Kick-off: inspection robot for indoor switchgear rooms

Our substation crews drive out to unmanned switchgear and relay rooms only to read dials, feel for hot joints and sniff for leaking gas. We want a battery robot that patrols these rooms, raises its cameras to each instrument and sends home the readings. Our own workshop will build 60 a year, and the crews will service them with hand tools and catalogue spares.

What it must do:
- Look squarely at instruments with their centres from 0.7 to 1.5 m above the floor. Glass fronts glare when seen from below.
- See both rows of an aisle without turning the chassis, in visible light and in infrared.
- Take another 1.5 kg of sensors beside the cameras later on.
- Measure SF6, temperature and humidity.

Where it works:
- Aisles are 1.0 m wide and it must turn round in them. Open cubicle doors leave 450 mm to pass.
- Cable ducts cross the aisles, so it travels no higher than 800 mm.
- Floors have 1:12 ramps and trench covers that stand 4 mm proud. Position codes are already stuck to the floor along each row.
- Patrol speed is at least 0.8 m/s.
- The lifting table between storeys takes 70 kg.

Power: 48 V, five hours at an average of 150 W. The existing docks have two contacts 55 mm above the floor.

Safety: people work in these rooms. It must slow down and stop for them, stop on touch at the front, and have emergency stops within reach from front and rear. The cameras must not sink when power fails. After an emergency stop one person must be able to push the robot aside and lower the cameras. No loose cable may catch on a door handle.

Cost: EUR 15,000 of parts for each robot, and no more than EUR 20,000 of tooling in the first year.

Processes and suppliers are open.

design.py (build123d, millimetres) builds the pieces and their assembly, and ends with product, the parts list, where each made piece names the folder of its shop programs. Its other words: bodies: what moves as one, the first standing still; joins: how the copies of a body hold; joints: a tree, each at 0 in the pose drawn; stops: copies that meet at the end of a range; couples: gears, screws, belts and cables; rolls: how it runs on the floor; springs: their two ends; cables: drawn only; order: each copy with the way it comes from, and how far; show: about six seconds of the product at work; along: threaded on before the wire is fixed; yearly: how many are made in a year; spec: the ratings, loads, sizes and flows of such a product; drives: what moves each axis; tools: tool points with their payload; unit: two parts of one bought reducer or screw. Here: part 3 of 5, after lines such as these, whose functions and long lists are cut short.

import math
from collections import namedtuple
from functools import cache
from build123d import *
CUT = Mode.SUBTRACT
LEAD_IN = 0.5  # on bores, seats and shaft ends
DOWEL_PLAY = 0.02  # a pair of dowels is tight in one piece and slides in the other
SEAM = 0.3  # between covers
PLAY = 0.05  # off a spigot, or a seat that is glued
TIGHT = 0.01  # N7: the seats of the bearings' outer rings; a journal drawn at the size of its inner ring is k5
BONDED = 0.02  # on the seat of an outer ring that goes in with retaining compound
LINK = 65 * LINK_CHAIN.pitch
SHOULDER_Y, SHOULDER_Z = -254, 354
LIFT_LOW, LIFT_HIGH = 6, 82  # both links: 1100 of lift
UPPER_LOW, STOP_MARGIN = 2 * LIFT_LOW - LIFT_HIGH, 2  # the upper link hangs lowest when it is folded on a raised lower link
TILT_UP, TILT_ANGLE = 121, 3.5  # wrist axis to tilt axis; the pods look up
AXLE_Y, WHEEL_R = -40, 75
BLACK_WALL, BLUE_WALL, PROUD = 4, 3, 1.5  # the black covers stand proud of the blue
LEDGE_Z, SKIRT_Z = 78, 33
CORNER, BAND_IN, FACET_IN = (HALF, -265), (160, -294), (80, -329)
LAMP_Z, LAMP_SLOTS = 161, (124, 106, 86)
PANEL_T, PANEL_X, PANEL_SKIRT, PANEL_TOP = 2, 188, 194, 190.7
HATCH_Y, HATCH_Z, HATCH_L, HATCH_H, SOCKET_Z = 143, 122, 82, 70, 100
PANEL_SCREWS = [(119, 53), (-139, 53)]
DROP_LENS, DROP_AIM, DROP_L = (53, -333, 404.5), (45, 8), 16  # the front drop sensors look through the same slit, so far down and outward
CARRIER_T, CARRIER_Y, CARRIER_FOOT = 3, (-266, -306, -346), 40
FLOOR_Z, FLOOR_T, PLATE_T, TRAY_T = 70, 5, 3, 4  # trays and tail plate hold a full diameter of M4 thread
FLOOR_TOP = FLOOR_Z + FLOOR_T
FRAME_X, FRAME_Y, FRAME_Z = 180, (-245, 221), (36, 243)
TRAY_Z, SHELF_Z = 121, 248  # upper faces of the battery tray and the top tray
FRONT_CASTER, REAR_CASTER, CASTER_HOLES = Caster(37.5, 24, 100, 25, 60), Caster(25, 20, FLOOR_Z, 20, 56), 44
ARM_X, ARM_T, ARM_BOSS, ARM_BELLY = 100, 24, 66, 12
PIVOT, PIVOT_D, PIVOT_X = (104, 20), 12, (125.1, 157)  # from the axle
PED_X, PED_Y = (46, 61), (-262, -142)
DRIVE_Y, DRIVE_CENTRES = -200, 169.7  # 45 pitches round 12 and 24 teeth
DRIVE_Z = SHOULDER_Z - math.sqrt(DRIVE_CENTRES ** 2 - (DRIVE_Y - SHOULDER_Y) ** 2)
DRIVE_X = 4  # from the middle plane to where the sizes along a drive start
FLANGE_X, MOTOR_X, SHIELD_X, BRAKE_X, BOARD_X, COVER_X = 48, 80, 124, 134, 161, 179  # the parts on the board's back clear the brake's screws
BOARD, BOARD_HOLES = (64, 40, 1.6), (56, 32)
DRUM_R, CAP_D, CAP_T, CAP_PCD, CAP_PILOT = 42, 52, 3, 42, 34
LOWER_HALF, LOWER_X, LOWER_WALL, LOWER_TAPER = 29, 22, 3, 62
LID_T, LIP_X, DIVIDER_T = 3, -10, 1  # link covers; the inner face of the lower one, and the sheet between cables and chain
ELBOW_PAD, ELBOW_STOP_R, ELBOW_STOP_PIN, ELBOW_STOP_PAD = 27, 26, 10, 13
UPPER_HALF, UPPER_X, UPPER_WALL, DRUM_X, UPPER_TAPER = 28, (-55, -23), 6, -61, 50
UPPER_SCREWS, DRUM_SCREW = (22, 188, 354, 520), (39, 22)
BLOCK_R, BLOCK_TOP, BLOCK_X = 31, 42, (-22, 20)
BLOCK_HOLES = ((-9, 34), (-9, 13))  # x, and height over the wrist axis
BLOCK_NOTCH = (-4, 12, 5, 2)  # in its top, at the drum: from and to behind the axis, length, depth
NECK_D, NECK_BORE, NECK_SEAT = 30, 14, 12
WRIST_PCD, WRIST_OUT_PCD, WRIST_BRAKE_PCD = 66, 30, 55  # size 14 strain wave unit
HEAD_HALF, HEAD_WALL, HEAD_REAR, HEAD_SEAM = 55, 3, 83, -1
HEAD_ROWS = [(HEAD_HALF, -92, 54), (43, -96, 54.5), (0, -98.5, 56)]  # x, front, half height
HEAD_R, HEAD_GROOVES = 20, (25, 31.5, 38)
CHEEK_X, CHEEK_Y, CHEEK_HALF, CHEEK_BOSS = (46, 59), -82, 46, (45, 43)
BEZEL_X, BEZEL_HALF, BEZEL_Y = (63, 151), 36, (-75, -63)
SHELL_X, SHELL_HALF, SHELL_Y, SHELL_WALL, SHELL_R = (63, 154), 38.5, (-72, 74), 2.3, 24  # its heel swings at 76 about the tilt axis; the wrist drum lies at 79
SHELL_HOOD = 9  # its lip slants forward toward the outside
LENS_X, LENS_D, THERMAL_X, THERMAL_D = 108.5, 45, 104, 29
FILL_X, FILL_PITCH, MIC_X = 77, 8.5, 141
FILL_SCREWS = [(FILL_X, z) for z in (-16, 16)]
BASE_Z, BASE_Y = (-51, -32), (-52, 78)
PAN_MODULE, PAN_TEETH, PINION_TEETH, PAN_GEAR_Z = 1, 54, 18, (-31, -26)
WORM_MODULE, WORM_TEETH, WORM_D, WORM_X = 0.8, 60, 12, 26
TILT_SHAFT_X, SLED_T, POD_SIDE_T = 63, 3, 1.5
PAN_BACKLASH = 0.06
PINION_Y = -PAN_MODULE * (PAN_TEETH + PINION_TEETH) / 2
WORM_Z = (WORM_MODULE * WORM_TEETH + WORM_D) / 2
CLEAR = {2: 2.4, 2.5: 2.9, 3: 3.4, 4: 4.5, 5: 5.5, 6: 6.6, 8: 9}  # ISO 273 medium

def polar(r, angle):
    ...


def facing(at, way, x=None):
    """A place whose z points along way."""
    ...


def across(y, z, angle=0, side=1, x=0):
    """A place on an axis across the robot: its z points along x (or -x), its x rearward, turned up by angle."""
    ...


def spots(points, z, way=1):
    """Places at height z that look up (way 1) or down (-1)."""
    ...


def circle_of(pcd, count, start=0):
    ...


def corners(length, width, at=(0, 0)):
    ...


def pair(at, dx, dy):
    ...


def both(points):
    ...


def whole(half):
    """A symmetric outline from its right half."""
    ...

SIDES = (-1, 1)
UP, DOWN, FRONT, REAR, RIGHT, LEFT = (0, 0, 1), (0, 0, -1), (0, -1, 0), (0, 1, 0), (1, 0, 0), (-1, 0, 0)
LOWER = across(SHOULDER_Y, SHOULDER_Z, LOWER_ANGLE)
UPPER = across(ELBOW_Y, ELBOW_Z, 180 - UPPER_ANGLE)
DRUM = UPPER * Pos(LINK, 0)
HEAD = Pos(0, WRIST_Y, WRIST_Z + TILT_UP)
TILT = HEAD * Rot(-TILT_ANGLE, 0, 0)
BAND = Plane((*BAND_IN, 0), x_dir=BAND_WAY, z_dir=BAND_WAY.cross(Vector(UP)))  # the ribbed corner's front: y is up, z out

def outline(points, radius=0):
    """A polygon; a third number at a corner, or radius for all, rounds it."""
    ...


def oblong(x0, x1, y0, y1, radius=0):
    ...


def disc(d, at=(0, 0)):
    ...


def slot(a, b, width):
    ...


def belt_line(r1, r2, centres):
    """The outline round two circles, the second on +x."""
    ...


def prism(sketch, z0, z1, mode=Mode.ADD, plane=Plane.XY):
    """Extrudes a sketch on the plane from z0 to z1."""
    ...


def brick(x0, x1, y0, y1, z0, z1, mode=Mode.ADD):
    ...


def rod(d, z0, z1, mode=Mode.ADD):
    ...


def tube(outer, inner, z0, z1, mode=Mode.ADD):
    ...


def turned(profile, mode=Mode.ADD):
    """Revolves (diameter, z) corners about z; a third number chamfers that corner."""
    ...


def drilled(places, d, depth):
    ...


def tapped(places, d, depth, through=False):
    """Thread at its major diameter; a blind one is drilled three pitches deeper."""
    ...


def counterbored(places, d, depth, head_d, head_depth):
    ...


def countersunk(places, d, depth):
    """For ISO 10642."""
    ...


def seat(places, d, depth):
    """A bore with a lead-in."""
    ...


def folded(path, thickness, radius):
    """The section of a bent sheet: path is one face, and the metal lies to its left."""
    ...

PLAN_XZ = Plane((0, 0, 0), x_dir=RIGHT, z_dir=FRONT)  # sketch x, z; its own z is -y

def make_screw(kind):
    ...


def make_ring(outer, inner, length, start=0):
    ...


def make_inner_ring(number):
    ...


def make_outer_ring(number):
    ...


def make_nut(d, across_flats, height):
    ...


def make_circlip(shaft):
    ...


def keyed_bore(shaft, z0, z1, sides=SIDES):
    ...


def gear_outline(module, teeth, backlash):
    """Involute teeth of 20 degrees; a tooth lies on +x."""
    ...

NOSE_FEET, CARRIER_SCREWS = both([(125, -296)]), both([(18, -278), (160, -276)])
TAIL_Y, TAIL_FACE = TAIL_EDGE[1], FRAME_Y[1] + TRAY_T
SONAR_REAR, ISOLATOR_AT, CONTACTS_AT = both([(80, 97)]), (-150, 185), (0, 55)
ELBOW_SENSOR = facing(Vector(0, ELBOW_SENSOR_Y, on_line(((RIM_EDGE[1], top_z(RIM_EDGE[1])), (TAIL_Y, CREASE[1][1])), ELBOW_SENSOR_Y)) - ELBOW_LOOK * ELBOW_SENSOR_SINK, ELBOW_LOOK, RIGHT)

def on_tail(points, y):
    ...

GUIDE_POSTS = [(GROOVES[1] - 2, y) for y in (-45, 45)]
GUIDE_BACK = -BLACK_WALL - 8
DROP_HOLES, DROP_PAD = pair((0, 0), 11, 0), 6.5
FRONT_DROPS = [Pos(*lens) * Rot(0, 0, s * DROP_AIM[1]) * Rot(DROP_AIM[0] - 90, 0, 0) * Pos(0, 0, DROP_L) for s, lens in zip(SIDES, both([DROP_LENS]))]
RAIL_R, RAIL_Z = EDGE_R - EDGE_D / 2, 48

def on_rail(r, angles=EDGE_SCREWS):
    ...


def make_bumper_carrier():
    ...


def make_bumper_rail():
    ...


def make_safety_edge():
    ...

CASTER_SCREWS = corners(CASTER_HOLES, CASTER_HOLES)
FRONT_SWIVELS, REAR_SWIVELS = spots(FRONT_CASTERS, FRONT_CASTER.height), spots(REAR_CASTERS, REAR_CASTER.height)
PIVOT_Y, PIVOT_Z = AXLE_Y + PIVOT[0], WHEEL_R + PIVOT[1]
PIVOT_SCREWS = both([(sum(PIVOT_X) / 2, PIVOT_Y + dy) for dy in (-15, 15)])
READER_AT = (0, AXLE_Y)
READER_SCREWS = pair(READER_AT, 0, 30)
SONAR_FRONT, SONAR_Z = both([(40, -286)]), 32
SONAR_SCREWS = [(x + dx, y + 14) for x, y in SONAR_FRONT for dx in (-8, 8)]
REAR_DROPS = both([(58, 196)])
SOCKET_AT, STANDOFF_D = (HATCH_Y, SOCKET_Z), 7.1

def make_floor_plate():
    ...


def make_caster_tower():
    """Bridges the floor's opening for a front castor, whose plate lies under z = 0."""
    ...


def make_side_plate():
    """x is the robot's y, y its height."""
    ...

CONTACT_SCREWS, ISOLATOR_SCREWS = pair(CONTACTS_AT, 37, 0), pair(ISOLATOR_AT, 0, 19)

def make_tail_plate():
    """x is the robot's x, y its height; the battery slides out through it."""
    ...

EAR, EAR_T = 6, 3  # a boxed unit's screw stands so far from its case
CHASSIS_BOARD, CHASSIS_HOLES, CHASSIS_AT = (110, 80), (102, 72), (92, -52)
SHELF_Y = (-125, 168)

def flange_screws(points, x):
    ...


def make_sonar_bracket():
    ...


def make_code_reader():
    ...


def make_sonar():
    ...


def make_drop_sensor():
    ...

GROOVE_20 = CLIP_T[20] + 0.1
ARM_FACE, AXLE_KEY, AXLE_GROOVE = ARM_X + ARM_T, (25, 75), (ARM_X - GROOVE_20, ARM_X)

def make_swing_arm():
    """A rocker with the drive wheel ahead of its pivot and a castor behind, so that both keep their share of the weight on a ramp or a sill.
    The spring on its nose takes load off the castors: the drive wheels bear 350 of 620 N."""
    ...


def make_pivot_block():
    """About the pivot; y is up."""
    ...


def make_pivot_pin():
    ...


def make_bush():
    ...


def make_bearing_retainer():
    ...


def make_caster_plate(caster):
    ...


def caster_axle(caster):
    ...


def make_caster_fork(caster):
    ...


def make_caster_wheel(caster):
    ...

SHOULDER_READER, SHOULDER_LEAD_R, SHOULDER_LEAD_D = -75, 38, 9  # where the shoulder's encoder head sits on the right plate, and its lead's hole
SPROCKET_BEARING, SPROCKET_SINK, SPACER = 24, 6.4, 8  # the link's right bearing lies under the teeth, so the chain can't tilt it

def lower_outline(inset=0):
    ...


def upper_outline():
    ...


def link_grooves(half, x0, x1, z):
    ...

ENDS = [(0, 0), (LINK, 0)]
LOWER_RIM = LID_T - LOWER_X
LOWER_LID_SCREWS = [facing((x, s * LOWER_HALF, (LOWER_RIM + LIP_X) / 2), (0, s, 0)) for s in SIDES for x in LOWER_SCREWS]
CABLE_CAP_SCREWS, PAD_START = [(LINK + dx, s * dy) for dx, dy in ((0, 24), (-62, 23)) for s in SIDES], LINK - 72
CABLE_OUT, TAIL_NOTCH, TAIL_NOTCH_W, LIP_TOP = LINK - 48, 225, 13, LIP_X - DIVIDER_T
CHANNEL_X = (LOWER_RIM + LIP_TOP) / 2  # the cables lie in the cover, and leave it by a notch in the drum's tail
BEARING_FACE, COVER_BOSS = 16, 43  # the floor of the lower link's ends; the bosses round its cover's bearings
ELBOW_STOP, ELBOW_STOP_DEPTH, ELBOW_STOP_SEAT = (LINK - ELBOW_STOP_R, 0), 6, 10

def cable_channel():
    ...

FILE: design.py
@cache
def make_lower_cover():
    with BuildPart() as part:
        prism(lower_outline(), -LOWER_X, LOWER_RIM)
        link_grooves(LOWER_HALF, LOWER_TAPER, LINK - 35, -LOWER_X)
        prism(lower_outline(LOWER_WALL + PLAY) - cable_channel(), LOWER_RIM, LIP_TOP)  # inside
        with Locations(*ENDS):
            rod(COVER_BOSS, LOWER_RIM, LIP_X)
        seat(spots(ENDS, LIP_X), 37 - TIGHT, 9)  # 6904
        drilled(spots(ENDS, LIP_X), 30, 13)
        seat(spots([ELBOW_STOP], -LOWER_X, -1), ELBOW_STOP_PIN - TIGHT, ELBOW_STOP_SEAT)
        tapped([p * Pos(0, 0, -LOWER_WALL) for p in LOWER_LID_SCREWS], 3, 7.1, True)
    return part.part


def make_divider():
    with BuildPart() as part:
        prism((lower_outline(LOWER_WALL + 0.5) & oblong(-50, CABLE_OUT - 14, -50, 50)) - disc(COVER_BOSS + 0.4), 0, DIVIDER_T)
    return part.part


def make_notch_grommet():
    """Slotted through for the cables; its collar lies on z = 0."""
    half = (LIP_TOP - LOWER_RIM) / 2
    with BuildPart() as part:
        brick(-half, half, -TAIL_NOTCH_W / 2, TAIL_NOTCH_W / 2, -LOWER_WALL, 0)
        prism(oblong(-half - 1, half + 1, -TAIL_NOTCH_W / 2 - 1, TAIL_NOTCH_W / 2 + 1, 1.5), 0, 1.5)
        prism(slot((0, -3), (0, 3), 4), -LOWER_WALL, 1.5, CUT)
    return part.part


UPPER_LID_SCREWS = [(x, s * (UPPER_HALF - 3)) for x in UPPER_SCREWS for s in SIDES]
CAP_SCREWS = circle_of(CAP_PCD, 12, 15)
DRUM_SCREWS = [(LINK - DRUM_SCREW[0], s * DRUM_SCREW[1]) for s in SIDES]
WRIST_BOARD_AT, HUB_FACE, UPPER_FLOOR = (LINK - 130, 0), -45, -26
WRIST_FLANGE = -32  # the shoulder in the drum that the wrist drive stops on
ELBOW_GROOVES, ELBOW_ENDS = ((HUB_FACE - GROOVE_20, HUB_FACE), (BEARING_FACE + 9, BEARING_FACE + 9 + GROOVE_20)), (HUB_FACE - 3.5, ELBOW_PAD + 4)


def elbow_stop_track():
    """The padded pin of the lower cover meets its ends: the elbow's hard stops."""
    with BuildSketch() as sketch:
        with BuildLine(mode=Mode.PRIVATE) as arc:
            CenterArc((0, 0), ELBOW_STOP_R, 2 * LIFT_LOW - STOP_MARGIN, 2 * (LIFT_HIGH - LIFT_LOW + STOP_MARGIN))
        SlotArc(arc.edge(), ELBOW_STOP_PAD + 0.6)
        x, y = polar(ELBOW_STOP_R, 50)
        add(slot((x, y), (x, y + 15), ELBOW_STOP_PAD))  # leaves no feather edge where it runs out
    return sketch.sketch


def at_wrist(points):
    return [(LINK + x, y) for x, y in points]


@cache
def make_upper_link():
    rim, back = UPPER_X
    inner = UPPER_HALF - UPPER_WALL
    with BuildPart() as part:
        prism(upper_outline(), DRUM_X, back)
        brick(-50, LINK - UPPER_TAPER, -50, 50, DRUM_X, rim, CUT)
        chamfer([e for e in part.faces().sort_by(Axis.Z)[0].edges() if e.center().X > LINK - UPPER_TAPER + 0.1], 1)
        prism(oblong(0, LINK - 58, -inner, inner, 7) + slot((0, 0), (20, 0), 2 * inner), rim, HUB_FACE, CUT)  # inside
        prism(oblong(38, LINK - 58, -inner, inner, 7), HUB_FACE, UPPER_FLOOR, CUT)
        prism(elbow_stop_track(), back - ELBOW_STOP_DEPTH, back, CUT)
        seat(spots([(0, 0)], back), 20, back - HUB_FACE)
        keyed_bore(20, HUB_FACE, back)  # DIN 6885 keyways
        seat(spots([(LINK, 0)], back), 73, back - WRIST_FLANGE)
        drilled(spots([(LINK, 0)], back), 60.4, back - DRUM_X - 3)
        prism(slot((LINK - 62, 0), (LINK - 20, 0), 16), DRUM_X + 3, back, CUT)  # the cable well
        drilled(spots([(LINK, 0)], DRUM_X, -1), CAP_PILOT, 3)
        tapped(spots(at_wrist(CAP_SCREWS), DRUM_X, -1), 2, 3, True)
        tapped(spots(at_wrist(circle_of(WRIST_PCD, 6, 30)), WRIST_FLANGE), 2.5, 7)
        tapped(spots(UPPER_LID_SCREWS, rim, -1), 2, 6)
        tapped(spots(corners(*BOARD_HOLES, WRIST_BOARD_AT), back), 2.5, 3, True)
        counterbored(spots(DRUM_SCREWS, DRUM_X, -1), 3, back - DRUM_X, 6, 6)
    return part.part


@cache
def make_upper_cover():
    face = UPPER_X[0] - LID_T
    with BuildPart() as part:
        prism(upper_outline() & oblong(-50, LINK - UPPER_TAPER - 3, -50, 50), face, UPPER_X[0])
        link_grooves(UPPER_HALF, 36, LINK - 66, face)
        drilled(spots([(0, 0)], face, -1), CAP_PILOT, LID_T)
        tapped(spots(CAP_SCREWS, face, -1), 2, LID_T, True)
        counterbored(spots(UPPER_LID_SCREWS, face, -1), 2, LID_T, 4.2, 2)
    return part.part


def make_joint_cap():
    with BuildPart() as part:
        turned([(0, CAP_T), (CAP_D, CAP_T, 1), (CAP_D, 0), (CAP_PILOT - 2 * PLAY, 0), (CAP_PILOT - 2 * PLAY, -1.5, 0.3), (0, -1.5)])
        rod(30, -1.5, 1.5, CUT)  # room for the cables
        counterbored(spots(CAP_SCREWS, CAP_T), 2, CAP_T, 4.2, 2)
    return part.part


def make_cable_cap():
    with BuildPart() as part:
        prism(outline([(PAD_START + 2, -29, 3), (LINK + 28, -29, 28), (LINK + 28, 29, 28), (PAD_START + 2, 29, 3)]), ELBOW_PAD, ELBOW_PAD + 2)
        prism(slot((CABLE_OUT, 0), (LINK, 0), 39), ELBOW_PAD + 2, ELBOW_PAD + 19)
        fillet(part.faces().sort_by(Axis.Z)[-1].edges(), 4)
        prism(slot((CABLE_OUT, 0), (LINK, 0), 34), ELBOW_PAD, ELBOW_PAD + 16.5, CUT)
        drilled(spots(CABLE_CAP_SCREWS, ELBOW_PAD + 2), CLEAR[2], 2)
    return part.part

COUPLINGS, COUPLING_L, COUPLING_LIFT = [(386, y) for y in (-11, 0, 11)], 32, 5  # in the upper link: power in, power on, Ethernet


@cache
def make_coupling(d):
    """A round plug and socket along x, in their stick-on holder."""
    with BuildPart() as part:
        prism(oblong(-7, 7, -4.5, 4.5, 1), 0, COUPLING_LIFT)
        with Locations(facing((0, 0, COUPLING_LIFT), RIGHT)):
            turned([(0, -COUPLING_L / 2), (d, -COUPLING_L / 2, 1), (d, COUPLING_L / 2, 1), (0, COUPLING_L / 2)])
    return part.part


def make_well_lid():
    with BuildPart() as part:
        prism(oblong(LINK - 74, LINK - 34, -27, 27, 4) - disc(76, (LINK, 0)), UPPER_X[1], UPPER_X[1] + 3)
        tapped(spots(DRUM_SCREWS, UPPER_X[1] + 3), 3, 3, True)
    return part.part


BLOCK_LID_SCREWS = [(s * 26.5, y) for s in SIDES for y in (-4, 36)]
NECK_SCREW, BLOCK_PLUG = [facing((-BLOCK_R, y, x), LEFT) for x, y in BLOCK_HOLES]
NECK_GRUB, BLOCK_WAY = facing((BLOCK_R, BLOCK_TOP - 5, 0), RIGHT), (0, 22)


def block_outline():
    return outline([(-BLOCK_R, 0), (BLOCK_R, 0), (BLOCK_R, BLOCK_TOP, 1.5), (-BLOCK_R, BLOCK_TOP, 1.5)]) + (disc(2 * BLOCK_R) & oblong(-40, 40, -40, 0))


def make_wrist_block():
    """x points rearward, y up."""
    with BuildPart() as part:
        prism(block_outline(), *BLOCK_X)
        prism(oblong(*BLOCK_NOTCH[:2], BLOCK_X[0] - 5, BLOCK_X[0] + BLOCK_NOTCH[2], 3), -BLOCK_TOP, BLOCK_NOTCH[3] - BLOCK_TOP, CUT, PLAN_XZ)
        seat(spots([(0, 0)], BLOCK_X[0], -1), 57, -BLOCK_X[0])  # inside
        drilled(spots([(0, 0)], BLOCK_X[1]), 44, BLOCK_X[1] - 6)
        drilled(spots([(0, 0)], 6), 13, 6)
        prism(disc(13, BLOCK_WAY), 0, BLOCK_X[1], CUT)
        drilled(spots(circle_of(WRIST_OUT_PCD, 4, 45), 6), CLEAR[3], 6)
        tapped(spots(BLOCK_LID_SCREWS, BLOCK_X[1]), 2, 5)
        top = facing((0, BLOCK_TOP, 0), REAR)
        seat([top], NECK_D, NECK_SEAT)
        drilled([top], NECK_BORE, 19)
        counterbored([NECK_SCREW], 3, 22, 6, 6)
        tapped([BLOCK_PLUG], 5, 8, True)
        tapped([NECK_GRUB], 5, 17, True)
    return part.part


def make_block_lid():
    with BuildPart() as part:
        prism(block_outline(), BLOCK_X[1], BLOCK_X[1] + 2)
        drilled(spots(BLOCK_LID_SCREWS, BLOCK_X[1] + 2), CLEAR[2], 2)
    return part.part


NECK_Z = (BLOCK_TOP - NECK_SEAT - TILT_UP, BASE_Z[0] + 16)
GEAR_SCREWS, NECK_HOLE = circle_of(22, 4, 45), facing((BLOCK_HOLES[0][0], -10, BLOCK_HOLES[0][1] - TILT_UP), FRONT)


def make_neck():
    foot, top = NECK_Z
    with BuildPart() as part:
        turned([(NECK_BORE, foot, LEAD_IN), (NECK_D - 0.02, foot, LEAD_IN), (NECK_D - 0.02, BASE_Z[0] - 3), (33, BASE_Z[0] - 3), (33, BASE_Z[0]),
                (NECK_D, BASE_Z[0]), (NECK_D, top, LEAD_IN), (NECK_BORE, top, LEAD_IN)])  # 6806 seats
        brick(-20, 20, -20, -10, foot, foot + 8, CUT)  # a flat that clocks it
        tapped([NECK_HOLE], 3, 6)
        tapped(spots(GEAR_SCREWS, top), 3, 7)
    return part.part


# ---------------------------------------------------------------- wrist drive
WRIST_SCREWS, WRIST_OUT_SCREWS, WRIST_BRAKE_SCREWS = circle_of(WRIST_PCD, 6, 30), circle_of(WRIST_OUT_PCD, 4, 45), circle_of(WRIST_BRAKE_PCD, 4, 45)
WRIST_TUBE = (11, 9.4, 54)
WRIST_JOIN, WRIST_BRAKE_Z = WRIST_FLANGE + 3, (-52, -46)
WRIST_STACK, WINDING_D, WINDING_Z = (-42.5, -36.5), 45, (-45, -35.2)
LEAD_SLOT_W, LEAD_SLOT_DEPTH, WRIST_LEAD_Z = 5, 4.5, -43.8  # the motor's lead leaves its winding sideways, toward the cable well


def lead_slot():
    return slot((-35, 0), (-21, 0), LEAD_SLOT_W)


def make_wrist_stator():
    with BuildPart() as part:
        tube(50, 30.6, *WRIST_STACK)
        tube(WINDING_D, 31.6, *WINDING_Z)
    return part.part


def make_wrist_reducer_ring():
    with BuildPart() as part:
        turned([(30, WRIST_JOIN), (73, WRIST_JOIN, 0.3), (73, UPPER_X[1]), (56, UPPER_X[1]), (56, -3, LEAD_IN), (44.4, -3), (44.4, -27.5), (30, -27.5)])
        counterbored(spots(WRIST_SCREWS, UPPER_X[1]), 2.5, 6, 4.8, 3)
    return part.part


def make_wrist_reducer_output():
    with BuildPart() as part:
        turned([(11 + PLAY, 0), (44, 0, LEAD_IN), (44, -26), (36.4, -26), (36.4, -14), (11 + PLAY, -14)])
        drilled(spots(WRIST_OUT_SCREWS, 0), 3, 8)
    return part.part


def make_wrist_wave_generator():
    with BuildPart() as part:
        tube(36, 15, -27, -16)
    return part.part


def make_wrist_housing():
    bore = 50 + PLAY
    with BuildPart() as part:
        turned([(21, WRIST_JOIN + 1), (30 - PLAY, WRIST_JOIN + 1, 0.3), (30 - PLAY, WRIST_JOIN), (73 - PLAY, WRIST_JOIN), (73 - PLAY, WRIST_FLANGE, 0.3), (60, WRIST_FLANGE),
                (60, WRIST_BRAKE_Z[1], 0.3), (bore, WRIST_BRAKE_Z[1], 0.3), (bore, WRIST_STACK[1]), (WINDING_D + 2, WRIST_STACK[1]), (WINDING_D + 2, -34.5),
                (24 + BONDED, -34.5, 0.3), (24 + BONDED, -30), (21, -30)])  # 6802 seat; the bond takes the wave generator's thrust away from the shoulder
        drilled(spots(WRIST_SCREWS, WRIST_JOIN), CLEAR[2.5], 3)
        tapped(spots(WRIST_BRAKE_SCREWS, WRIST_BRAKE_Z[1], -1), 2, 5)
        prism(lead_slot(), WRIST_BRAKE_Z[1], WRIST_BRAKE_Z[1] + LEAD_SLOT_DEPTH, CUT)  # open to the mouth, so the stator slides in with its lead
    return part.part


def make_wrist_shaft():
    with BuildPart() as part:
        turned([(11.6, -16), (15 - PLAY, -16, 0.3), (15 - PLAY, -28), (15 + TIGHT, -29), (15 + TIGHT, -35), (17.5, -35), (17.5, -36), (15 - PLAY, -36), (15 - PLAY, -54, 0.3), (11.6, -54)])
    return part.part


def make_wrist_tube():
    return make_ring(*WRIST_TUBE)


def make_wrist_brake_body():
    z0, z1 = WRIST_BRAKE_Z
    with BuildPart() as part:
        turned([(22, z0), (60, z0), (60, z1), (22, z1), (22, z1 - 1.8), (44.4, z1 - 1.8), (44.4, z1 - 3.7), (22, z1 - 3.7)])
        counterbored(spots(WRIST_BRAKE_SCREWS, z0, -1), 2, z1 - z0, 4.2, 2)
    return part.part


def make_wrist_brake_disc():
    z0, z1 = WRIST_BRAKE_Z
    with BuildPart() as part:
        turned([(15, z0 + 0.5), (21.5, z0 + 0.5), (21.5, z1 - 3.5), (44, z1 - 3.5), (44, z1 - 2), (21.5, z1 - 2), (21.5, z1), (15, z1)])
    return part.part


def make_wrist_encoder_head():
    with BuildPart() as part:
        prism(oblong(9, 19, -8, 8, 1) - disc(25), WRIST_BRAKE_Z[0] - 2.5, WRIST_BRAKE_Z[0])
    return part.part


# ================================================================ head: about the point where the pan and tilt axes cross
@cache
def head_body(inset):
    rows = whole([(x - inset * (x == HEAD_HALF), front + inset, high - inset) for x, front, high in HEAD_ROWS])[::-1]
    sections = [outline([(front, -high, HEAD_R - inset), (HEAD_REAR - inset, -high, 5 - inset), (HEAD_REAR - inset, high, 5 - inset), (front, high, HEAD_R - inset)]).moved(Plane.YZ.offset(x).location) for x, front, high in rows]
    return Solid.make_loft([s.face().outer_wire() for s in sections], ruled=True)


HOUSING_SCREWS = [(y, z) for z in (-24, 24) for y in (-64, 64)]


def head_half(way):
    with BuildPart() as part:
        add(head_body(0))
        with BuildPart(mode=Mode.PRIVATE) as grooves:
            for x, _ in both([(g, 0) for g in HEAD_GROOVES]):
                brick(x - 1.2, x + 1.2, -110, 110, -70, 70)
            add(head_body(1.2), mode=CUT)
        add([head_body(HEAD_WALL), *grooves.solids()], mode=CUT)
        brick(-70, 70, -110, 110, HEAD_SEAM + way * SEAM / 2, -way * 70, CUT)
        brick(-70, 70, -CHEEK_BOSS[0] - SEAM, CHEEK_BOSS[0] + SEAM, -CHEEK_BOSS[1] - SEAM, CHEEK_BOSS[1] + SEAM, CUT)
        bosses = [across(y, z, side=s, x=s * HEAD_HALF) for s in SIDES for y, z in HOUSING_SCREWS if z * way > 0]
        with Locations(*bosses):
            rod(9, -7.5, -1)
        drilled(bosses, 4, 6.5)
        if way < 0:
            rod(34, -60, -45, CUT)
    return part.part


def make_head_top():
    return head_half(1)


def make_head_bottom():
    return head_half(-1)


BASE_SCREWS, BASE_DOWELS = [(y, -37.5) for y in (-32, 32)], [(y, -37.5) for y in (-18, 18)]
WORM_MOTOR_Y, WORM_BEARING_Y, WORM_WALL, WORM_WEB = 23, -27, 7, 8  # the front faces of the worm housing's two walls; its web lies on the cheek
WORM_SCREWS, WORM_DOWELS = pair((1.5, WORM_Z), 13, 5), pair((1.5, WORM_Z), 13, -5)
CHEEK_SINK, CHEEK_SEAM = 4.5, 0.4
TILT_READER = [(dy, 33) for dy in (-6, 6)]


def cheek(worm_side):
    """x points rearward, y up, z outward."""
    inner, outer = CHEEK_X
    with BuildPart() as part:
        prism(outline([(CHEEK_Y, -CHEEK_HALF, 14), (HEAD_REAR, -CHEEK_HALF, 2), (HEAD_REAR, CHEEK_HALF, 2), (CHEEK_Y, CHEEK_HALF, 14)]), HEAD_HALF, outer)
        chamfer(part.faces().sort_by(Axis.Z)[-1].edges(), 1.5)
        for a, b in ((CHEEK_Y + 2.5, -18), (18, HEAD_REAR - 2.5)):  # the housing's seam runs on across it
            prism(slot((a, HEAD_SEAM), (b, HEAD_SEAM), 1.2), outer - CHEEK_SEAM, outer, CUT)
        prism(oblong(-CHEEK_BOSS[0], CHEEK_BOSS[0], -CHEEK_BOSS[1], CHEEK_BOSS[1], 3), inner, HEAD_HALF)
        seat(spots([(0, 0)], inner, -1), 32 - TIGHT, 7)  # 6804
        seat(spots([(0, 0)], outer), 28, 4)  # shaft seal 20 x 28 x 4
        drilled(spots([(0, 0)], outer), 25, 13)
        counterbored(spots(BASE_SCREWS + WORM_SCREWS * worm_side, outer), 4, 13, 8, CHEEK_SINK)
        drilled(spots(BASE_DOWELS + WORM_DOWELS * worm_side, outer), 4, 13)
        countersunk(spots(HOUSING_SCREWS, outer), 3, 13)
        if not worm_side:
            tapped(spots(TILT_READER, inner, -1), 2, 5)
    return part.part


def make_cheek_right():
    return cheek(True)


def make_cheek_left():
    with BuildPart() as part:
        add(cheek(False))
        mirror(about=Plane.XY, mode=Mode.REPLACE)
    return part.part


def d_shape(x, half, corner=2):
    """A pod's section: square toward the head, half round outside."""
    return outline([(x[0], -half, corner), (x[1] - half, -half), (x[1] - half, half), (x[0], half, corner)]) + (disc(2 * half, (x[1] - half, 0)) & oblong(x[1] - half, 200, -50, 50))


POD_SCREWS, BEZEL_SCREWS = [(76, z) for z in (-8, 8)], [(76, z) for z in (-27, 27)]


def make_pod_shell():
    """x outward; z points forward."""
    front, rear = -SHELL_Y[0], -SHELL_Y[1]
    with BuildPart() as part:
        prism(d_shape(SHELL_X, SHELL_HALF, 0), rear, front + SHELL_HOOD + 1)
        split(bisect_by=Plane((SHELL_X[0], 0, front), z_dir=(-SHELL_HOOD, 0, SHELL_X[1] - SHELL_X[0])), keep=Keep.BOTTOM)
        fillet([e for e in part.faces().sort_by(Axis.Z)[0].edges() if e.center().X > SHELL_X[0] + 1], SHELL_R)
        with BuildPart(mode=Mode.PRIVATE) as room:
            prism(d_shape((BEZEL_X[0] - 1, SHELL_X[1] - SHELL_WALL), SHELL_HALF - SHELL_WALL, 0), rear + SHELL_WALL, front - 6)
            fillet([e for e in room.faces().sort_by(Axis.Z)[0].edges() if e.center().X > SHELL_X[0] + 1], SHELL_R - SHELL_WALL)
        add(room.part, mode=CUT)
        prism(d_shape((BEZEL_X[0] - 1, BEZEL_X[1] + 0.15), BEZEL_HALF + 0.15, 0), front - 7, front + SHELL_HOOD, CUT)
        drilled(spots(POD_SCREWS, rear, -1), CLEAR[3], SHELL_WALL)
    return part.part


def make_pod_side():
    """Closes a pod toward the head; the shell slides on over its lips."""
    front, rear, lip = -SHELL_Y[0], -SHELL_Y[1], SHELL_HALF - SHELL_WALL - 0.2
    with BuildPart() as part:
        prism(outline([(-SHELL_HALF, front), (-SHELL_HALF, rear, SHELL_R), (SHELL_HALF, rear, SHELL_R), (SHELL_HALF, front)]), SHELL_X[0] - POD_SIDE_T, SHELL_X[0], plane=Plane.YZ)
        for s in SIDES:
            brick(SHELL_X[0], SHELL_X[0] + 3, s * (lip - POD_SIDE_T), s * lip, rear + SHELL_R, -BEZEL_Y[1] - 1)
        drilled([facing((SHELL_X[0], 0, 0), RIGHT)], 20.4, POD_SIDE_T)
    return part.part


def bezel_blank():
    """x outward; z points forward."""
    front, back = -BEZEL_Y[0], -BEZEL_Y[1]
    with BuildPart() as part:
        prism(d_shape(BEZEL_X, BEZEL_HALF), back, front)
        chamfer(part.faces().sort_by(Axis.Z)[-1].edges(), 0.8)
        prism(d_shape((68, 148.4), 33.4, 18) - d_shape((69.2, 147.2), 32.2, 16.8), front - 0.6, front, CUT)
        tapped(spots(BEZEL_SCREWS, back, -1), 3, 7)
    return part.part


WINDOW_Z = -BEZEL_Y[0] - 3


def lens_hole(x, d, rim):
    front = -BEZEL_Y[0]
    with Locations((x, 0)):
        turned([(0, front), (d + 2 * rim, front), (d, front - rim), (d, WINDOW_Z), (d + 3, WINDOW_Z), (d + 3, -BEZEL_Y[1]), (0, -BEZEL_Y[1])], CUT)


def make_camera_bezel():
    front, back = -BEZEL_Y[0], -BEZEL_Y[1]
    with BuildPart() as part:
        add(bezel_blank())
        lens_hole(LENS_X, LENS_D - 1, 1.5)
        prism(slot((FILL_X, -FILL_PITCH), (FILL_X, FILL_PITCH), 10), front - 1, front, CUT)
        drilled(spots([(FILL_X, k * FILL_PITCH) for k in (-1, 0, 1)], front), 7, front - back)
        drilled(spots([(MIC_X + x, y) for x, y in circle_of(8.4, 10) + circle_of(3.6, 5)], front), 1, 4)
        drilled(spots([(MIC_X, 0)], back, -1), 10, front - back - 3)  # the microphone's seat
        tapped(spots(FILL_SCREWS, back, -1), 2, 5)
    return part.part


def make_thermal_bezel():
    front = -BEZEL_Y[0]
    with BuildPart() as part:
        add(bezel_blank())
        lens_hole(THERMAL_X, THERMAL_D, 1)
        prism(disc(38, (THERMAL_X, 0)) - disc(35.6, (THERMAL_X, 0)), front - 0.6, front, CUT)
    return part.part


def pod_place(side):
    return TILT * facing((0, 0, 0), FRONT, (side, 0, 0))


# ---------------------------------------------------------------- inside the head
BRIDGE_Z, BRIDGE_SCREWS, PAN_MOTOR_SCREWS = (-16, -13), pair((0, PINION_Y), 25, 0), pair((0, PINION_Y), 10, 0)
PAN_READER, HEAD_BOARDS_AT = pair((-37, 0), 0, 6), (0, 57)
WORM_AXIS = facing((WORM_X, 0, WORM_Z), REAR, RIGHT)  # its z is the head's y
WORM_MOTOR_SCREWS = corners(23, 23)  # NEMA 11: a body of 28, a pilot of 22 and four blind M2.5 in its face
TILT_MOTOR_THREADS = spots(WORM_MOTOR_SCREWS, 0, -1)
SLED_SCREWS, CAMERA_SCREWS = circle_of(15, 4, 45), [(104, z) for z in (-5, 30)]
SLED_HALF, SLED_REAR = 34, SHELL_WALL - SHELL_Y[1]
SLED_WALL = facing((TILT_SHAFT_X + SLED_T, 0, 0), RIGHT, UP)
WORM_LEAD, WHEEL_HALF = math.pi * WORM_MODULE, 4
WORM_HELIX = math.degrees(math.atan(WORM_MODULE / WORM_D))
WHEEL_GRUB, WORM_GRUB, PINION_GRUB = facing((0, 15, 37), REAR), facing((6, 0, 17), RIGHT), facing((6, 0, -22.5), RIGHT)


def make_head_base():
    (under, top), half = BASE_Z, CHEEK_X[0]
    with BuildPart() as part:
        prism(oblong(-half, half, *BASE_Y, 4), under, top)
        seat(spots([(0, 0)], under, -1), 42 - TIGHT, 14)  # two 6806
        drilled(spots([(0, 0)], top), 37, top - under)
        prism(oblong(-34, 34, 28, BASE_Y[1] - 3, 7), under, top - 7, CUT)
        tapped(spots(BRIDGE_SCREWS, top), 3, 8)
        tapped(spots(PAN_READER, top), 2, 5)
        tapped(spots(corners(*BOARD_HOLES, HEAD_BOARDS_AT), top), 2.5, 4)
        tapped(flange_screws(BASE_SCREWS, half), 4, 9)
        drilled(flange_screws(BASE_DOWELS, half), 4 + DOWEL_PLAY, 9)
    return part.part


def pan_gear_blank():
    under, top = PAN_GEAR_Z
    hub, outside = BASE_Z[0] + 14, PAN_MODULE * (PAN_TEETH + 2)
    with BuildPart() as part:
        turned([(NECK_BORE, top, 0.3), (outside, top), (outside, under), (33, under), (33, hub), (NECK_D + PLAY, hub, 0.3), (NECK_D + PLAY, NECK_Z[1]), (NECK_BORE, NECK_Z[1])])
        drilled(spots(GEAR_SCREWS, top), CLEAR[3], top - NECK_Z[1])
    return part.part


def make_pan_gear():
    with BuildPart() as part:
        add(pan_gear_blank())
        prism(disc(70) - gear_outline(PAN_MODULE, PAN_TEETH, PAN_BACKLASH), *PAN_GEAR_Z, CUT)
    return part.part


PINION_Z = (PAN_GEAR_Z[0] - 0.5, PAN_GEAR_Z[1] + 0.5)


def pinion_blank():
    outside = PAN_MODULE * (PINION_TEETH + 2)
    with BuildPart() as part:
        turned([(6, PINION_Z[0]), (outside, PINION_Z[0]), (outside, PINION_Z[1]), (12, PINION_Z[1]), (12, -19, 0.3), (6, -19, 0.3)])
        tapped([PINION_GRUB], 3, 4, True)
    return part.part


def make_pinion():
    with BuildPart() as part:
        add(pinion_blank())
        prism(disc(30) - gear_outline(PAN_MODULE, PINION_TEETH, PAN_BACKLASH), *PINION_Z, CUT)
    return part.part


def make_motor_bridge():
    with BuildPart() as part:
        brick(-30, 30, PINION_Y - 15, PINION_Y + 13, BASE_Z[1], BRIDGE_Z[1])
        brick(-20, 20, PINION_Y - 15, PINION_Y + 13, BASE_Z[1], BRIDGE_Z[0], CUT)
        drilled(spots([(0, PINION_Y)], BRIDGE_Z[1]), 14, 3)
        drilled(spots(PAN_MOTOR_SCREWS, BRIDGE_Z[1]), CLEAR[3], 3)
        drilled(spots(BRIDGE_SCREWS, BRIDGE_Z[1]), CLEAR[3], BRIDGE_Z[1] - BASE_Z[1])
    return part.part


SLIP_RING_Z, SLIP_LEADS_Z, SLIP_FLATS, FORK_T = (-58, -15.5), -21.5, 4, 2
FORK_SLOT = SLIP_FLATS + 0.3  # the rotor floats in it, so the fork puts no side load on its bearings


def make_slip_ring():
    """A capsule in the neck's bore; pan has no end."""
    top = PAN_GEAR_Z[1]
    with BuildPart() as part:
        turned([(0, SLIP_RING_Z[0]), (NECK_BORE - PLAY, SLIP_RING_Z[0], LEAD_IN), (NECK_BORE - PLAY, top), (16, top), (16, top + 1), (8.1, top + 1), (8.1, top - 8),
                (10.1, top - 8), (10.1, top - 10), (0, top - 10)])
    return part.part


def make_slip_ring_rotor():
    foot, top = PAN_GEAR_Z[1] - 9.95, SLIP_RING_Z[1]
    with BuildPart() as part:
        turned([(0, foot), (10, foot), (10, foot + 1.9), (8, foot + 1.9), (8, top, LEAD_IN), (0, top)])
        for s in SIDES:  # flats for the fork
            brick(s * SLIP_FLATS / 2, s * 5, -5, 5, top - 3.5, top, CUT)
    return part.part


def make_slip_ring_fork():
    """Lies under the motor bridge and turns the slip ring's rotor with the head."""
    with BuildPart() as part:
        prism(outline(whole([(15, PINION_Y - 8, 3), (15, PINION_Y + 8, 3), (7, PINION_Y + 16, 3), (7, 9, 4)])), 0, FORK_T)
        prism(oblong(-FORK_SLOT / 2, FORK_SLOT / 2, -5, 5, 0.5), 0, FORK_T, CUT)
        drilled(spots([(0, PINION_Y)], FORK_T), 8, FORK_T)
        drilled(spots(PAN_MOTOR_SCREWS, FORK_T), CLEAR[3], FORK_T)
    return part.part


def make_pan_motor_case():
    with BuildPart() as part:
        turned([(6.1, -2), (14, -2, 0.3), (14, 0), (28, 0, LEAD_IN), (28, 25), (27, 25), (27, 58, 1), (0, 58), (0, 10), (6.1, 10)])
        drilled(spots(pair((0, 0), 10, 0), 0, -1), 3, 6)
    return part.part


def make_motor_shaft(d, length):
    """From 9 inside the case, with a flat on +x."""
    with BuildPart() as part:
        turned([(0, 9), (d, 9), (d, -length, 0.3), (0, -length)])
        brick(d / 2 - 0.5, d, -d, d, -length, -4, CUT)
    return part.part


def make_tilt_motor_case():
    with BuildPart() as part:
        prism(oblong(-14, 14, -14, 14, 2), 0, 48)
        rod(22, -2, 0)
        rod(5.1, -2, 10, CUT)
        drilled(TILT_MOTOR_THREADS, 2.5, 4)
    return part.part


@cache
def make_encoder_reader():
    """Its arm reaches along +x over a ring 8 above its foot."""
    with BuildPart() as part:
        brick(-4, 4, -9, 9, 0, 12)
        brick(4, 21, -4, 4, 8.5, 12)
        drilled(spots(pair((0, 0), 0, 6), 12), CLEAR[2], 12)
    return part.part


def make_tilt_ring():
    with BuildPart() as part:
        turned([(20, 0), (23.5, 0), (23.5, 1), (36, 1), (36, 8), (20, 8)])
    return part.part


WORM_REACH, WORM_HOUSING_HALF, WORM_CAP_SCREWS = CHEEK_X[0] - WORM_X, 15, pair((0, 0), 0, 12)
WORM_WAIST = 8.8  # ahead of the motor's wall all four corners are cut back to this, for its screws and their driver


def on_worm_web(points):
    return [facing((WORM_REACH, WORM_Z - z, y), RIGHT) for y, z in points]


def make_worm_housing():
    """On the worm's axis: x toward the cheek, y down. The motor's pilot and the bearing's seat are bored in line."""
    half, back = WORM_HOUSING_HALF, WORM_MOTOR_Y + WORM_WALL
    with BuildPart() as part:
        brick(-half, WORM_REACH, -half, half, WORM_BEARING_Y, back)
        prism(oblong(-half - 10, WORM_REACH - WORM_WEB, WORM_BEARING_Y + WORM_WALL, WORM_MOTOR_Y, 4.5), -half, half, CUT, PLAN_XZ)
        with GridLocations(2 * (WORM_WAIST + 10), 2 * (WORM_WAIST + 10), 2, 2):
            brick(-10, 10, -10, 10, WORM_BEARING_Y, WORM_MOTOR_Y, CUT)
        seat(spots([(0, 0)], back), 22, WORM_WALL + 4)
        drilled(spots([(0, 0)], WORM_BEARING_Y, -1), 16, WORM_WALL)  # F625
        drilled(spots([(0, 0)], WORM_BEARING_Y, -1), 18.4, 1)
        drilled(spots(WORM_MOTOR_SCREWS, back), CLEAR[2.5], WORM_WALL)
        tapped(spots(WORM_CAP_SCREWS, WORM_BEARING_Y, -1), 3, WORM_WALL, True)
        tapped(on_worm_web(WORM_SCREWS), 4, WORM_WEB, True)
        drilled(on_worm_web(WORM_DOWELS), 4 + DOWEL_PLAY, WORM_WEB)
    return part.part


def make_worm_cap():
    """Clamps the bearing's flange, so the worm's thrust is taken both ways."""
    with BuildPart() as part:
        prism(oblong(-9.5, 9.5, -16, 16, 5) - disc(13), 0, 2)
        drilled(spots(WORM_CAP_SCREWS, 2), CLEAR[3], 2)
    return part.part


def make_flanged_ring():
    with BuildPart() as part:
        add(make_outer_ring("625"))
        tube(18, 15, 0, 1)
    return part.part


WORM_HALF, WORM_ROOT, WORM_BACKLASH, WORM_CHAMFER = 8, WORM_D - 2.5 * WORM_MODULE, 0.04, 1.2
WORM_TIP = WORM_LEAD / 2 + WORM_BACKLASH - 2.5 * WORM_MODULE * math.tan(math.radians(20))  # the groove's width at its root


def worm_blank():
    outside, neck, journal = WORM_D + 2 * WORM_MODULE, WORM_ROOT - 0.6, WORM_BEARING_Y + 5
    with BuildPart() as part:
        turned([(0, journal - 4.8), (5, journal - 4.8, 0.3), (5, journal), (8, journal), (8, journal + 1), (neck, journal + 1), (neck, -WORM_HALF), (outside, -WORM_HALF, WORM_CHAMFER),
                (outside, WORM_HALF, WORM_CHAMFER), (neck, WORM_HALF), (neck, 12), (12, 12), (12, 22, 0.3), (5, 22, 0.3), (5, 12), (0, 12)])
        tapped([WORM_GRUB], 3, 4.5, True)
        tapped(spots([(0, 0)], journal - 4.8, -1), 2.5, 7)
    return part.part


def make_worm():
    """One start, right-handed."""
    flare = WORM_TIP / 2 + 2 * math.tan(math.radians(20))
    section = Face(Wire.make_polygon([(WORM_ROOT / 2, 0, -WORM_TIP / 2), (WORM_ROOT / 2 + 2, 0, -flare), (WORM_ROOT / 2 + 2, 0, flare), (WORM_ROOT / 2, 0, WORM_TIP / 2)]))
    one_turn = Solid.sweep(section, Wire([Edge.make_helix(WORM_LEAD, WORM_LEAD, WORM_D / 2)]), is_frenet=True)
    with BuildPart() as part:
        add(worm_blank())
        for k in range(-4, 4):
            add(one_turn.moved(Pos(0, 0, k * WORM_LEAD)), mode=CUT)
    return part.part


def worm_wheel_blank():
    outside = WORM_MODULE * (WORM_TEETH + 2)
    with BuildPart() as part:
        turned([(20, WORM_X - WHEEL_HALF, LEAD_IN), (outside, WORM_X - WHEEL_HALF), (outside, WORM_X + WHEEL_HALF), (30, WORM_X + WHEEL_HALF), (30, CHEEK_X[0] - 1), (23.5, CHEEK_X[0] - 1),
                (23.5, CHEEK_X[0]), (20, CHEEK_X[0], 0.3)])
        tapped([WHEEL_GRUB], 4, 6, True)
    return part.part


def make_worm_wheel():
    twist = math.degrees(2 * WHEEL_HALF * math.tan(math.radians(WORM_HELIX)) / (WORM_MODULE * WORM_TEETH / 2))
    section = gear_outline(WORM_MODULE, WORM_TEETH, WORM_BACKLASH).moved(Location((0, 0, WORM_X - WHEEL_HALF), (0, 0, -twist / 2)))
    with BuildPart() as part:
        add(worm_wheel_blank())
        rod(60, WORM_X - WHEEL_HALF, WORM_X + WHEEL_HALF, CUT)
        add(Solid.extrude_linear_with_rotation(section, (0, 0, WORM_X - WHEEL_HALF), (0, 0, 2 * WHEEL_HALF), twist))
        seat(spots([(0, 0)], WORM_X - WHEEL_HALF, -1), 20, 2 * WHEEL_HALF)
    return part.part


def make_tilt_shaft():
    with BuildPart() as part:
        turned([(10, -TILT_SHAFT_X, LEAD_IN), (20 - 0.02, -TILT_SHAFT_X, LEAD_IN), (20 - 0.02, TILT_SHAFT_X, LEAD_IN), (10, TILT_SHAFT_X, LEAD_IN)])
        prism(slot((0, -31.5), (0, -17.5), 9), -11, -1, CUT, Plane.YZ)  # the camera lead's way in; it is tied to the shaft before it, so nothing rubs here
        brick(-10, 10, 9, 11, WHEEL_GRUB.position.Z - 4, WHEEL_GRUB.position.Z + 4, CUT)
        tapped([*spots(SLED_SCREWS, TILT_SHAFT_X), *spots(SLED_SCREWS, -TILT_SHAFT_X, -1)], 2.5, 7)
    return part.part


TIE_X, TIE_R = (-12, -9.5), 11.6


def make_cable_tie():
    """Round the tilt shaft and the lead that lies on its -x side."""
    with BuildPart() as part:
        prism((belt_line(11, 2.6, TIE_R) - belt_line(9.99, 1.6, TIE_R)).moved(Rot(0, 0, 180)), *TIE_X)
    return part.part


def make_sled():
    """In a pod: x outward, z forward; it carries bezel, camera and shell."""
    wall, front, t = TILT_SHAFT_X, -BEZEL_Y[1], SLED_T
    with BuildPart() as part:
        brick(wall, wall + t, -SLED_HALF + 7, SLED_HALF - 7, SLED_REAR + 7, front - 7)
        for y0, y1 in ((-33, -21), (21, 33)):
            prism(folded([(83, front), (wall, front), (wall, front - 12)], t, t), -y1, -y0, plane=PLAN_XZ)
        prism(folded([(wall, SLED_REAR + 10), (wall, SLED_REAR), (84, SLED_REAR)], t, t), -14, 14, plane=PLAN_XZ)
        prism(folded([(116, SLED_HALF), (wall, SLED_HALF), (wall, SLED_HALF - 10)], t, t), -20, 44)
        brick(88, 116, SLED_HALF - t, SLED_HALF, 44, front)  # the shelf backs the bezel against a knock
        drilled([SLED_WALL], 9, t)
        drilled([SLED_WALL * Pos(*p) for p in SLED_SCREWS], CLEAR[2.5], t)
        drilled(spots(BEZEL_SCREWS, front), CLEAR[3], t)
        tapped(spots(POD_SCREWS, SLED_REAR, -1), 3, t, True)
        drilled(on_shelf(SLED_HALF), CLEAR[3], t)
    return part.part


def on_shelf(y):
    return [facing((x, y, z), REAR) for x, z in CAMERA_SCREWS]


def lens_barrel(x, d, back):
    nose = WINDOW_Z - 2.5
    with Locations((x, 0)):
        turned([(0, back), (d, back), (d, nose), (0.88 * d, nose), (0.82 * d, nose - 3), (0.7 * d, nose - 3), (0.62 * d, nose - 7), (0.5 * d, nose - 7), (0.3 * d, nose - 5), (0, nose - 4.3)])


def make_zoom_camera():
    with BuildPart() as part:
        prism(oblong(LENS_X - 24, LENS_X + 24, -27, SLED_HALF - SLED_T, 5), -38, 48)
        lens_barrel(LENS_X, LENS_D + 1, 48)
        drilled(on_shelf(SLED_HALF - SLED_T), 3, 6)
    return part.part


def make_thermal_core():
    with BuildPart() as part:
        prism(oblong(THERMAL_X - 19, THERMAL_X + 19, -19, 19, 3), -12, 40)
        brick(THERMAL_X - 7, THERMAL_X + 7, 19, SLED_HALF - SLED_T, -12, 38)
        lens_barrel(THERMAL_X, THERMAL_D + 2, 40)
        drilled(on_shelf(SLED_HALF - SLED_T), 3, 6)
    return part.part


@cache
def make_pane(d, thickness):
    with BuildPart() as part:
        rod(d, 0, thickness)
    return part.part


# ================================================================ where the copies go
FASTENERS = {  # each metric screw goes in with medium thread locker, but the lamp screws go in dry: it would crack their acrylic
    "Caster screw": "ISO7380 M5x8", "Carrier screw": "ISO10642 M4x8", "Edge screw": "ISO7380 M4x10", "Sensor screw": "ISO7380 M4x8",
    "Bracket screw": "ISO7380 M3x6", "Drop screw": "ISO4762 M3x20", "Pivot screw": "ISO4762 M6x16", "Gearbox screw": "ISO4762 M5x35",
    "Wheel screw": "ISO4762 M5x16", "Shelf screw": "ISO10642 M5x12", "Pedestal screw": "ISO4762 M8x20", "Tie screw": "ISO4762 M6x25", "Reducer screw": "ISO4762 M4x40",
    "Output screw": "ISO4762 M4x10", "Wave screw": "ISO7380 M3x14", "Shield screw": "ISO4762 M3x16", "Brake screw": "ISO7380 M3x30",
    "Drive cover screw": "ISO4762 M2.5x20", "End screw": "ISO4762 M6x12", "Sprocket screw": "ISO4762 M6x20", "Lower cover screw": "ISO10642 M3x10",
    "Cap screw": "ISO4762 M2x4", "Lid screw": "ISO4762 M2x6", "Well screw": "ISO4762 M3x35", "Wrist screw": "ISO4762 M2.5x12", "Wrist brake screw": "ISO4762 M2x8",
    "Block screw": "ISO4762 M3x12", "Neck screw": "ISO4762 M3x20", "Block plug": "ISO4026 M5x5", "Neck set screw": "ISO4026 M5x16",
    "Board screw": "ISO7380 M2.5x5", "Gear screw": "ISO7380 M3x14", "Pan motor screw": "ISO7380 M3x10", "Bridge screw": "ISO4762 M3x25",
    "Reader screw": "ISO4762 M2x16", "Hub set screw": "ISO4026 M3x4", "Wheel set screw": "ISO4026 M4x6", "Tilt motor screw": "ISO4762 M2.5x10",
    "Cheek screw": "ISO4762 M4x16", "Worm cap screw": "ISO7380 M3x6", "Worm screw": "ISO7380 M2.5x6", "Housing screw": "ISO10642 M3x8", "Sled screw": "ISO4762 M2.5x8",
    "Bezel screw": "ISO7380 M3x8", "Pod screw": "ISO7380 M3x6", "Tray screw": "ISO7380 M4x8", "Brace screw": "ISO7380 M4x10",
    "Unit screw": "ISO7380 M4x8", "Battery screw": "ISO7380 M4x8", "Tail unit screw": "ISO7380 M4x20", "Cover screw": "ISO7380 M4x8",
    "Panel screw": "ISO7380 M4x10", "Band screw": "ISO7380 M3x12", "Spine screw": "ISO7380 M3x30", "Tapping screw": "TAPPING 2.9x9.5",
    "Brow screw": "TAPPING 2.2x9.5", "Lamp screw": "ISO4762 M2x6", "Window screw": "ISO7380 M2.5x5", "Door screw": "ISO7380 M4x8", "Scanner screw": "ISO7380 M2.5x8",
    "Stop block screw": "ISO4762 M6x20", "Stay screw": "ISO7380 M3x10"}
AXLES = [across(AXLE_Y, WHEEL_R, side=s) for s in SIDES]
PIVOTS = [across(PIVOT_Y, PIVOT_Z, side=s) for s in SIDES]
DRIVES = [across(DRIVE_Y, DRIVE_Z, side=s, x=s * DRIVE_X) for s in SIDES]  # the left one works the elbow, the right one the shoulder
SHOULDERS = [across(SHOULDER_Y, SHOULDER_Z, side=s) for s in SIDES]
SPROCKET_AXES = [*DRIVES, SHOULDERS[0] * Pos(0, 0, DRIVE_X)]
SHOULDER_HEAD, ELBOW_HEAD = across(SHOULDER_Y, SHOULDER_Z, SHOULDER_READER), LOWER * Pos(LINK, 0) * Rot(0, 0, 180)
CHEEKS = [HEAD * across(0, 0, side=s) for s in SIDES]
PODS = [pod_place(s) for s in SIDES]
TILT_AXIS = TILT * across(0, 0)
WORM_FRAME = HEAD * WORM_AXIS
WORM = WORM_FRAME * Rot(0, 0, 90 - TILT_ANGLE * WORM_TEETH)
TILT_MOTOR = Pos(0, 0, WORM_MOTOR_Y + WORM_WALL)
PINION = HEAD * Pos(0, PINION_Y) * Rot(0, 0, -90)
READERS = [HEAD * Pos(PAN_READER[0][0], 0, BASE_Z[1]), HEAD * facing((-CHEEK_X[0], 0, TILT_READER[0][1]), RIGHT, DOWN)]
CAPS = [UPPER * p for p in spots([(0, 0)], UPPER_X[0] - LID_T, -1) + spots([(LINK, 0)], DRUM_X, -1)]
HATCH = across(HATCH_Y, HATCH_Z, side=-1, x=-PANEL_X)

CASTERS = [(p, caster) for places, caster in ((FRONT_SWIVELS, FRONT_CASTER), (REAR_SWIVELS, REAR_CASTER)) for p in places]
DROPS = FRONT_DROPS + spots(REAR_DROPS, FLOOR_Z)
SONARS = [facing((x, y - 2, SONAR_Z), FRONT, RIGHT) for x, y in SONAR_FRONT] + on_tail(SONAR_REAR, TAIL_FACE)
SOCKET = across(*SOCKET_AT, side=-1, x=-FRAME_X - PLATE_T)
GUIDES = [facing((s * BAND_IN[0], BAND_IN[1], LAMP_Z), (s * BAND.z_dir.X, BAND.z_dir.Y, 0), (s * BAND.x_dir.X, BAND.x_dir.Y, 0)) for s in SIDES]
LAMPS = [guide * Pos(GUIDE_POSTS[0][0], 0, GUIDE_BACK - BOARD[2]) * Rot(0, 0, 90 * s) for guide, s in zip(GUIDES, SIDES)]
FILL = PODS[0] * Pos(FILL_X, 0, -BEZEL_Y[1] - BOARD[2]) * Rot(0, 0, 90)
WRIST_BOARD = UPPER * spots([WRIST_BOARD_AT], UPPER_FLOOR - 6, -1)[0]
HEAD_BOARDS = [HEAD * Pos(*HEAD_BOARDS_AT, BASE_Z[1] + lift) * Rot(0, 0, 180) for lift in (6, 26 + BOARD[2])]
MAIN_BOARD = Pos(*CHASSIS_AT, SHELF_Z + 6)
CLIPS = [*[UPPER * p for p in spots([(x, 0) for x in (130, 320)], UPPER_FLOOR, -1)], facing((CHANNEL_X, SHELF_Y[0] + 6.5, SHELF_Z), UP, REAR)]
COUPLING_PLACES = [UPPER * p for p in spots(COUPLINGS, UPPER_FLOOR, -1)]


def lifted(places, z):
    return [p * Pos(0, 0, z) for p in places]


def within(frames, places):
    return [f * p for f in frames for p in places]


def copies(piece, places):
    return [p * piece for p in places]


def screws(name, places):
    return copies(make_screw(FASTENERS[name]), places)


BEARING_PLACES = {
    "Wheel": ("6004", within(AXLES, [Pos(0, 0, ARM_X), Pos(0, 0, ARM_X + 12)])),
    "Rotor": ("6805", within(DRIVES, [Pos(0, 0, 83), Pos(0, 0, SHIELD_X)])),
    "Tube": ("MR128", lifted(DRIVES, 148.5)),
    "Pedestal": ("6203", lifted(SHOULDERS, PED_X[0])),
    "Link": ("6204", lifted([LOWER], SPROCKET_BEARING)),
    "Elbow": ("6904", within([LOWER], spots(ENDS[1:], BEARING_FACE))),
    "Cover": ("6904", within([LOWER], spots(ENDS, LOWER_RIM))),
    "Wrist": ("6802", lifted([DRUM], -35)),
    "Pan": ("6806", within([HEAD], [Pos(0, 0, BASE_Z[0]), Pos(0, 0, BASE_Z[0] + 7)])),
    "Tilt": ("6804", lifted(CHEEKS, CHEEK_X[0])),
    "Worm": ("625", lifted([WORM_FRAME], WORM_BEARING_Y))}


def inner_rings(name):
    return copies(make_inner_ring(BEARING_PLACES[name][0]), BEARING_PLACES[name][1])


def outer_rings(name):
    return copies(make_outer_ring(BEARING_PLACES[name][0]), BEARING_PLACES[name][1])


if __name__ == "__main__":
    assembly = Compound(children=[
        Pos() * make_floor_plate(),  # Floor plate-1
        *copies(make_side_plate(), [across(0, 0, x=x) for x in (-FRAME_X - PLATE_T, FRAME_X)]),  # Side plate
        facing((0, TAIL_FACE, 0), FRONT, RIGHT) * make_tail_plate(),  # Tail plate-1
        *copies(make_ring(STANDOFF_D, 4, 12), flange_screws(PANEL_SCREWS, FRAME_X)),  # Panel standoff
        *copies(make_caster_tower(), FRONT_SWIVELS),  # Caster tower
        *copies(make_caster_plate(FRONT_CASTER), FRONT_SWIVELS),  # Front caster plate
        *copies(make_caster_fork(FRONT_CASTER), FRONT_SWIVELS),  # Front caster fork
        *copies(make_caster_wheel(FRONT_CASTER), within(FRONT_SWIVELS, [caster_axle(FRONT_CASTER)])),  # Front caster wheel
        *copies(make_caster_plate(REAR_CASTER), REAR_SWIVELS),  # Caster plate
        *copies(make_caster_fork(REAR_CASTER), REAR_SWIVELS),  # Caster fork
        *copies(make_caster_wheel(REAR_CASTER), within(REAR_SWIVELS, [caster_axle(REAR_CASTER)])),  # Caster wheel
        *screws("Caster screw", within(FRONT_SWIVELS + REAR_SWIVELS, spots(CASTER_SCREWS, -3, -1))),  # Caster screw
        Pos() * make_bumper_carrier(),  # Bumper carrier-1
        Pos() * make_bumper_rail(),  # Bumper rail-1
        Pos() * make_safety_edge(),  # Safety edge-1
        *screws("Edge screw", on_rail(RAIL_R - CARRIER_T)),  # Edge screw
        *screws("Carrier screw", spots(CARRIER_SCREWS, LEDGE_Z)),  # Carrier screw
        Pos(*READER_AT, FLOOR_TOP) * make_code_reader(),  # Code reader-1
        *screws("Sensor screw", spots(READER_SCREWS, FLOOR_TOP + EAR_T) + on_tail(ISOLATOR_SCREWS, TAIL_FACE)),  # Sensor screw
        *copies(make_sonar_bracket(), spots(SONAR_FRONT, 0)),  # Sonar bracket
        *screws("Bracket screw", spots(SONAR_SCREWS, FLOOR_Z - 2, -1)),  # Bracket screw
        *copies(make_sonar(), SONARS),  # Ultrasonic sensor
        *copies(make_nut(12, 17, 4), lifted(SONARS[:2], -6) + lifted(SONARS[2:], -TRAY_T - 4) + lifted([ELBOW_SENSOR], -BLACK_WALL - 4)),  # Sensor nut
        *copies(make_drop_sensor(), DROPS),  # Drop sensor
        *screws("Drop screw", within(DROPS, spots(DROP_HOLES, -DROP_L, -1))),  # Drop screw

        *copies(make_swing_arm(), [across(AXLE_Y, WHEEL_R, x=x) for x in (-ARM_FACE, ARM_X)]),  # Swing arm
        *copies(make_pivot_block(), [across(PIVOT_Y, PIVOT_Z, x=x) for x in (-PIVOT_X[1], PIVOT_X[0])]),  # Pivot block
        *copies(make_pivot_pin(), PIVOTS),  # Pivot pin
        *copies(make_bush(), within(PIVOTS, spots([(0, 0)], PIVOT_X[0], -1) + spots([(0, 0)], PIVOT_X[1]))),  # Pivot bush
        *copies(make_circlip(PIVOT_D), lifted(PIVOTS, PIVOT_X[1] + 1.15)),  # Pivot circlip
        *screws("Pivot screw", spots(PIVOT_SCREWS, FLOOR_Z, -1)),  # Pivot screw
        *inner_rings("Wheel"),  # Wheel bearing inner
        *outer_rings("Wheel"),  # Wheel bearing outer
        *copies(make_bearing_retainer(), lifted(AXLES, ARM_FACE)),  # Bearing retainer
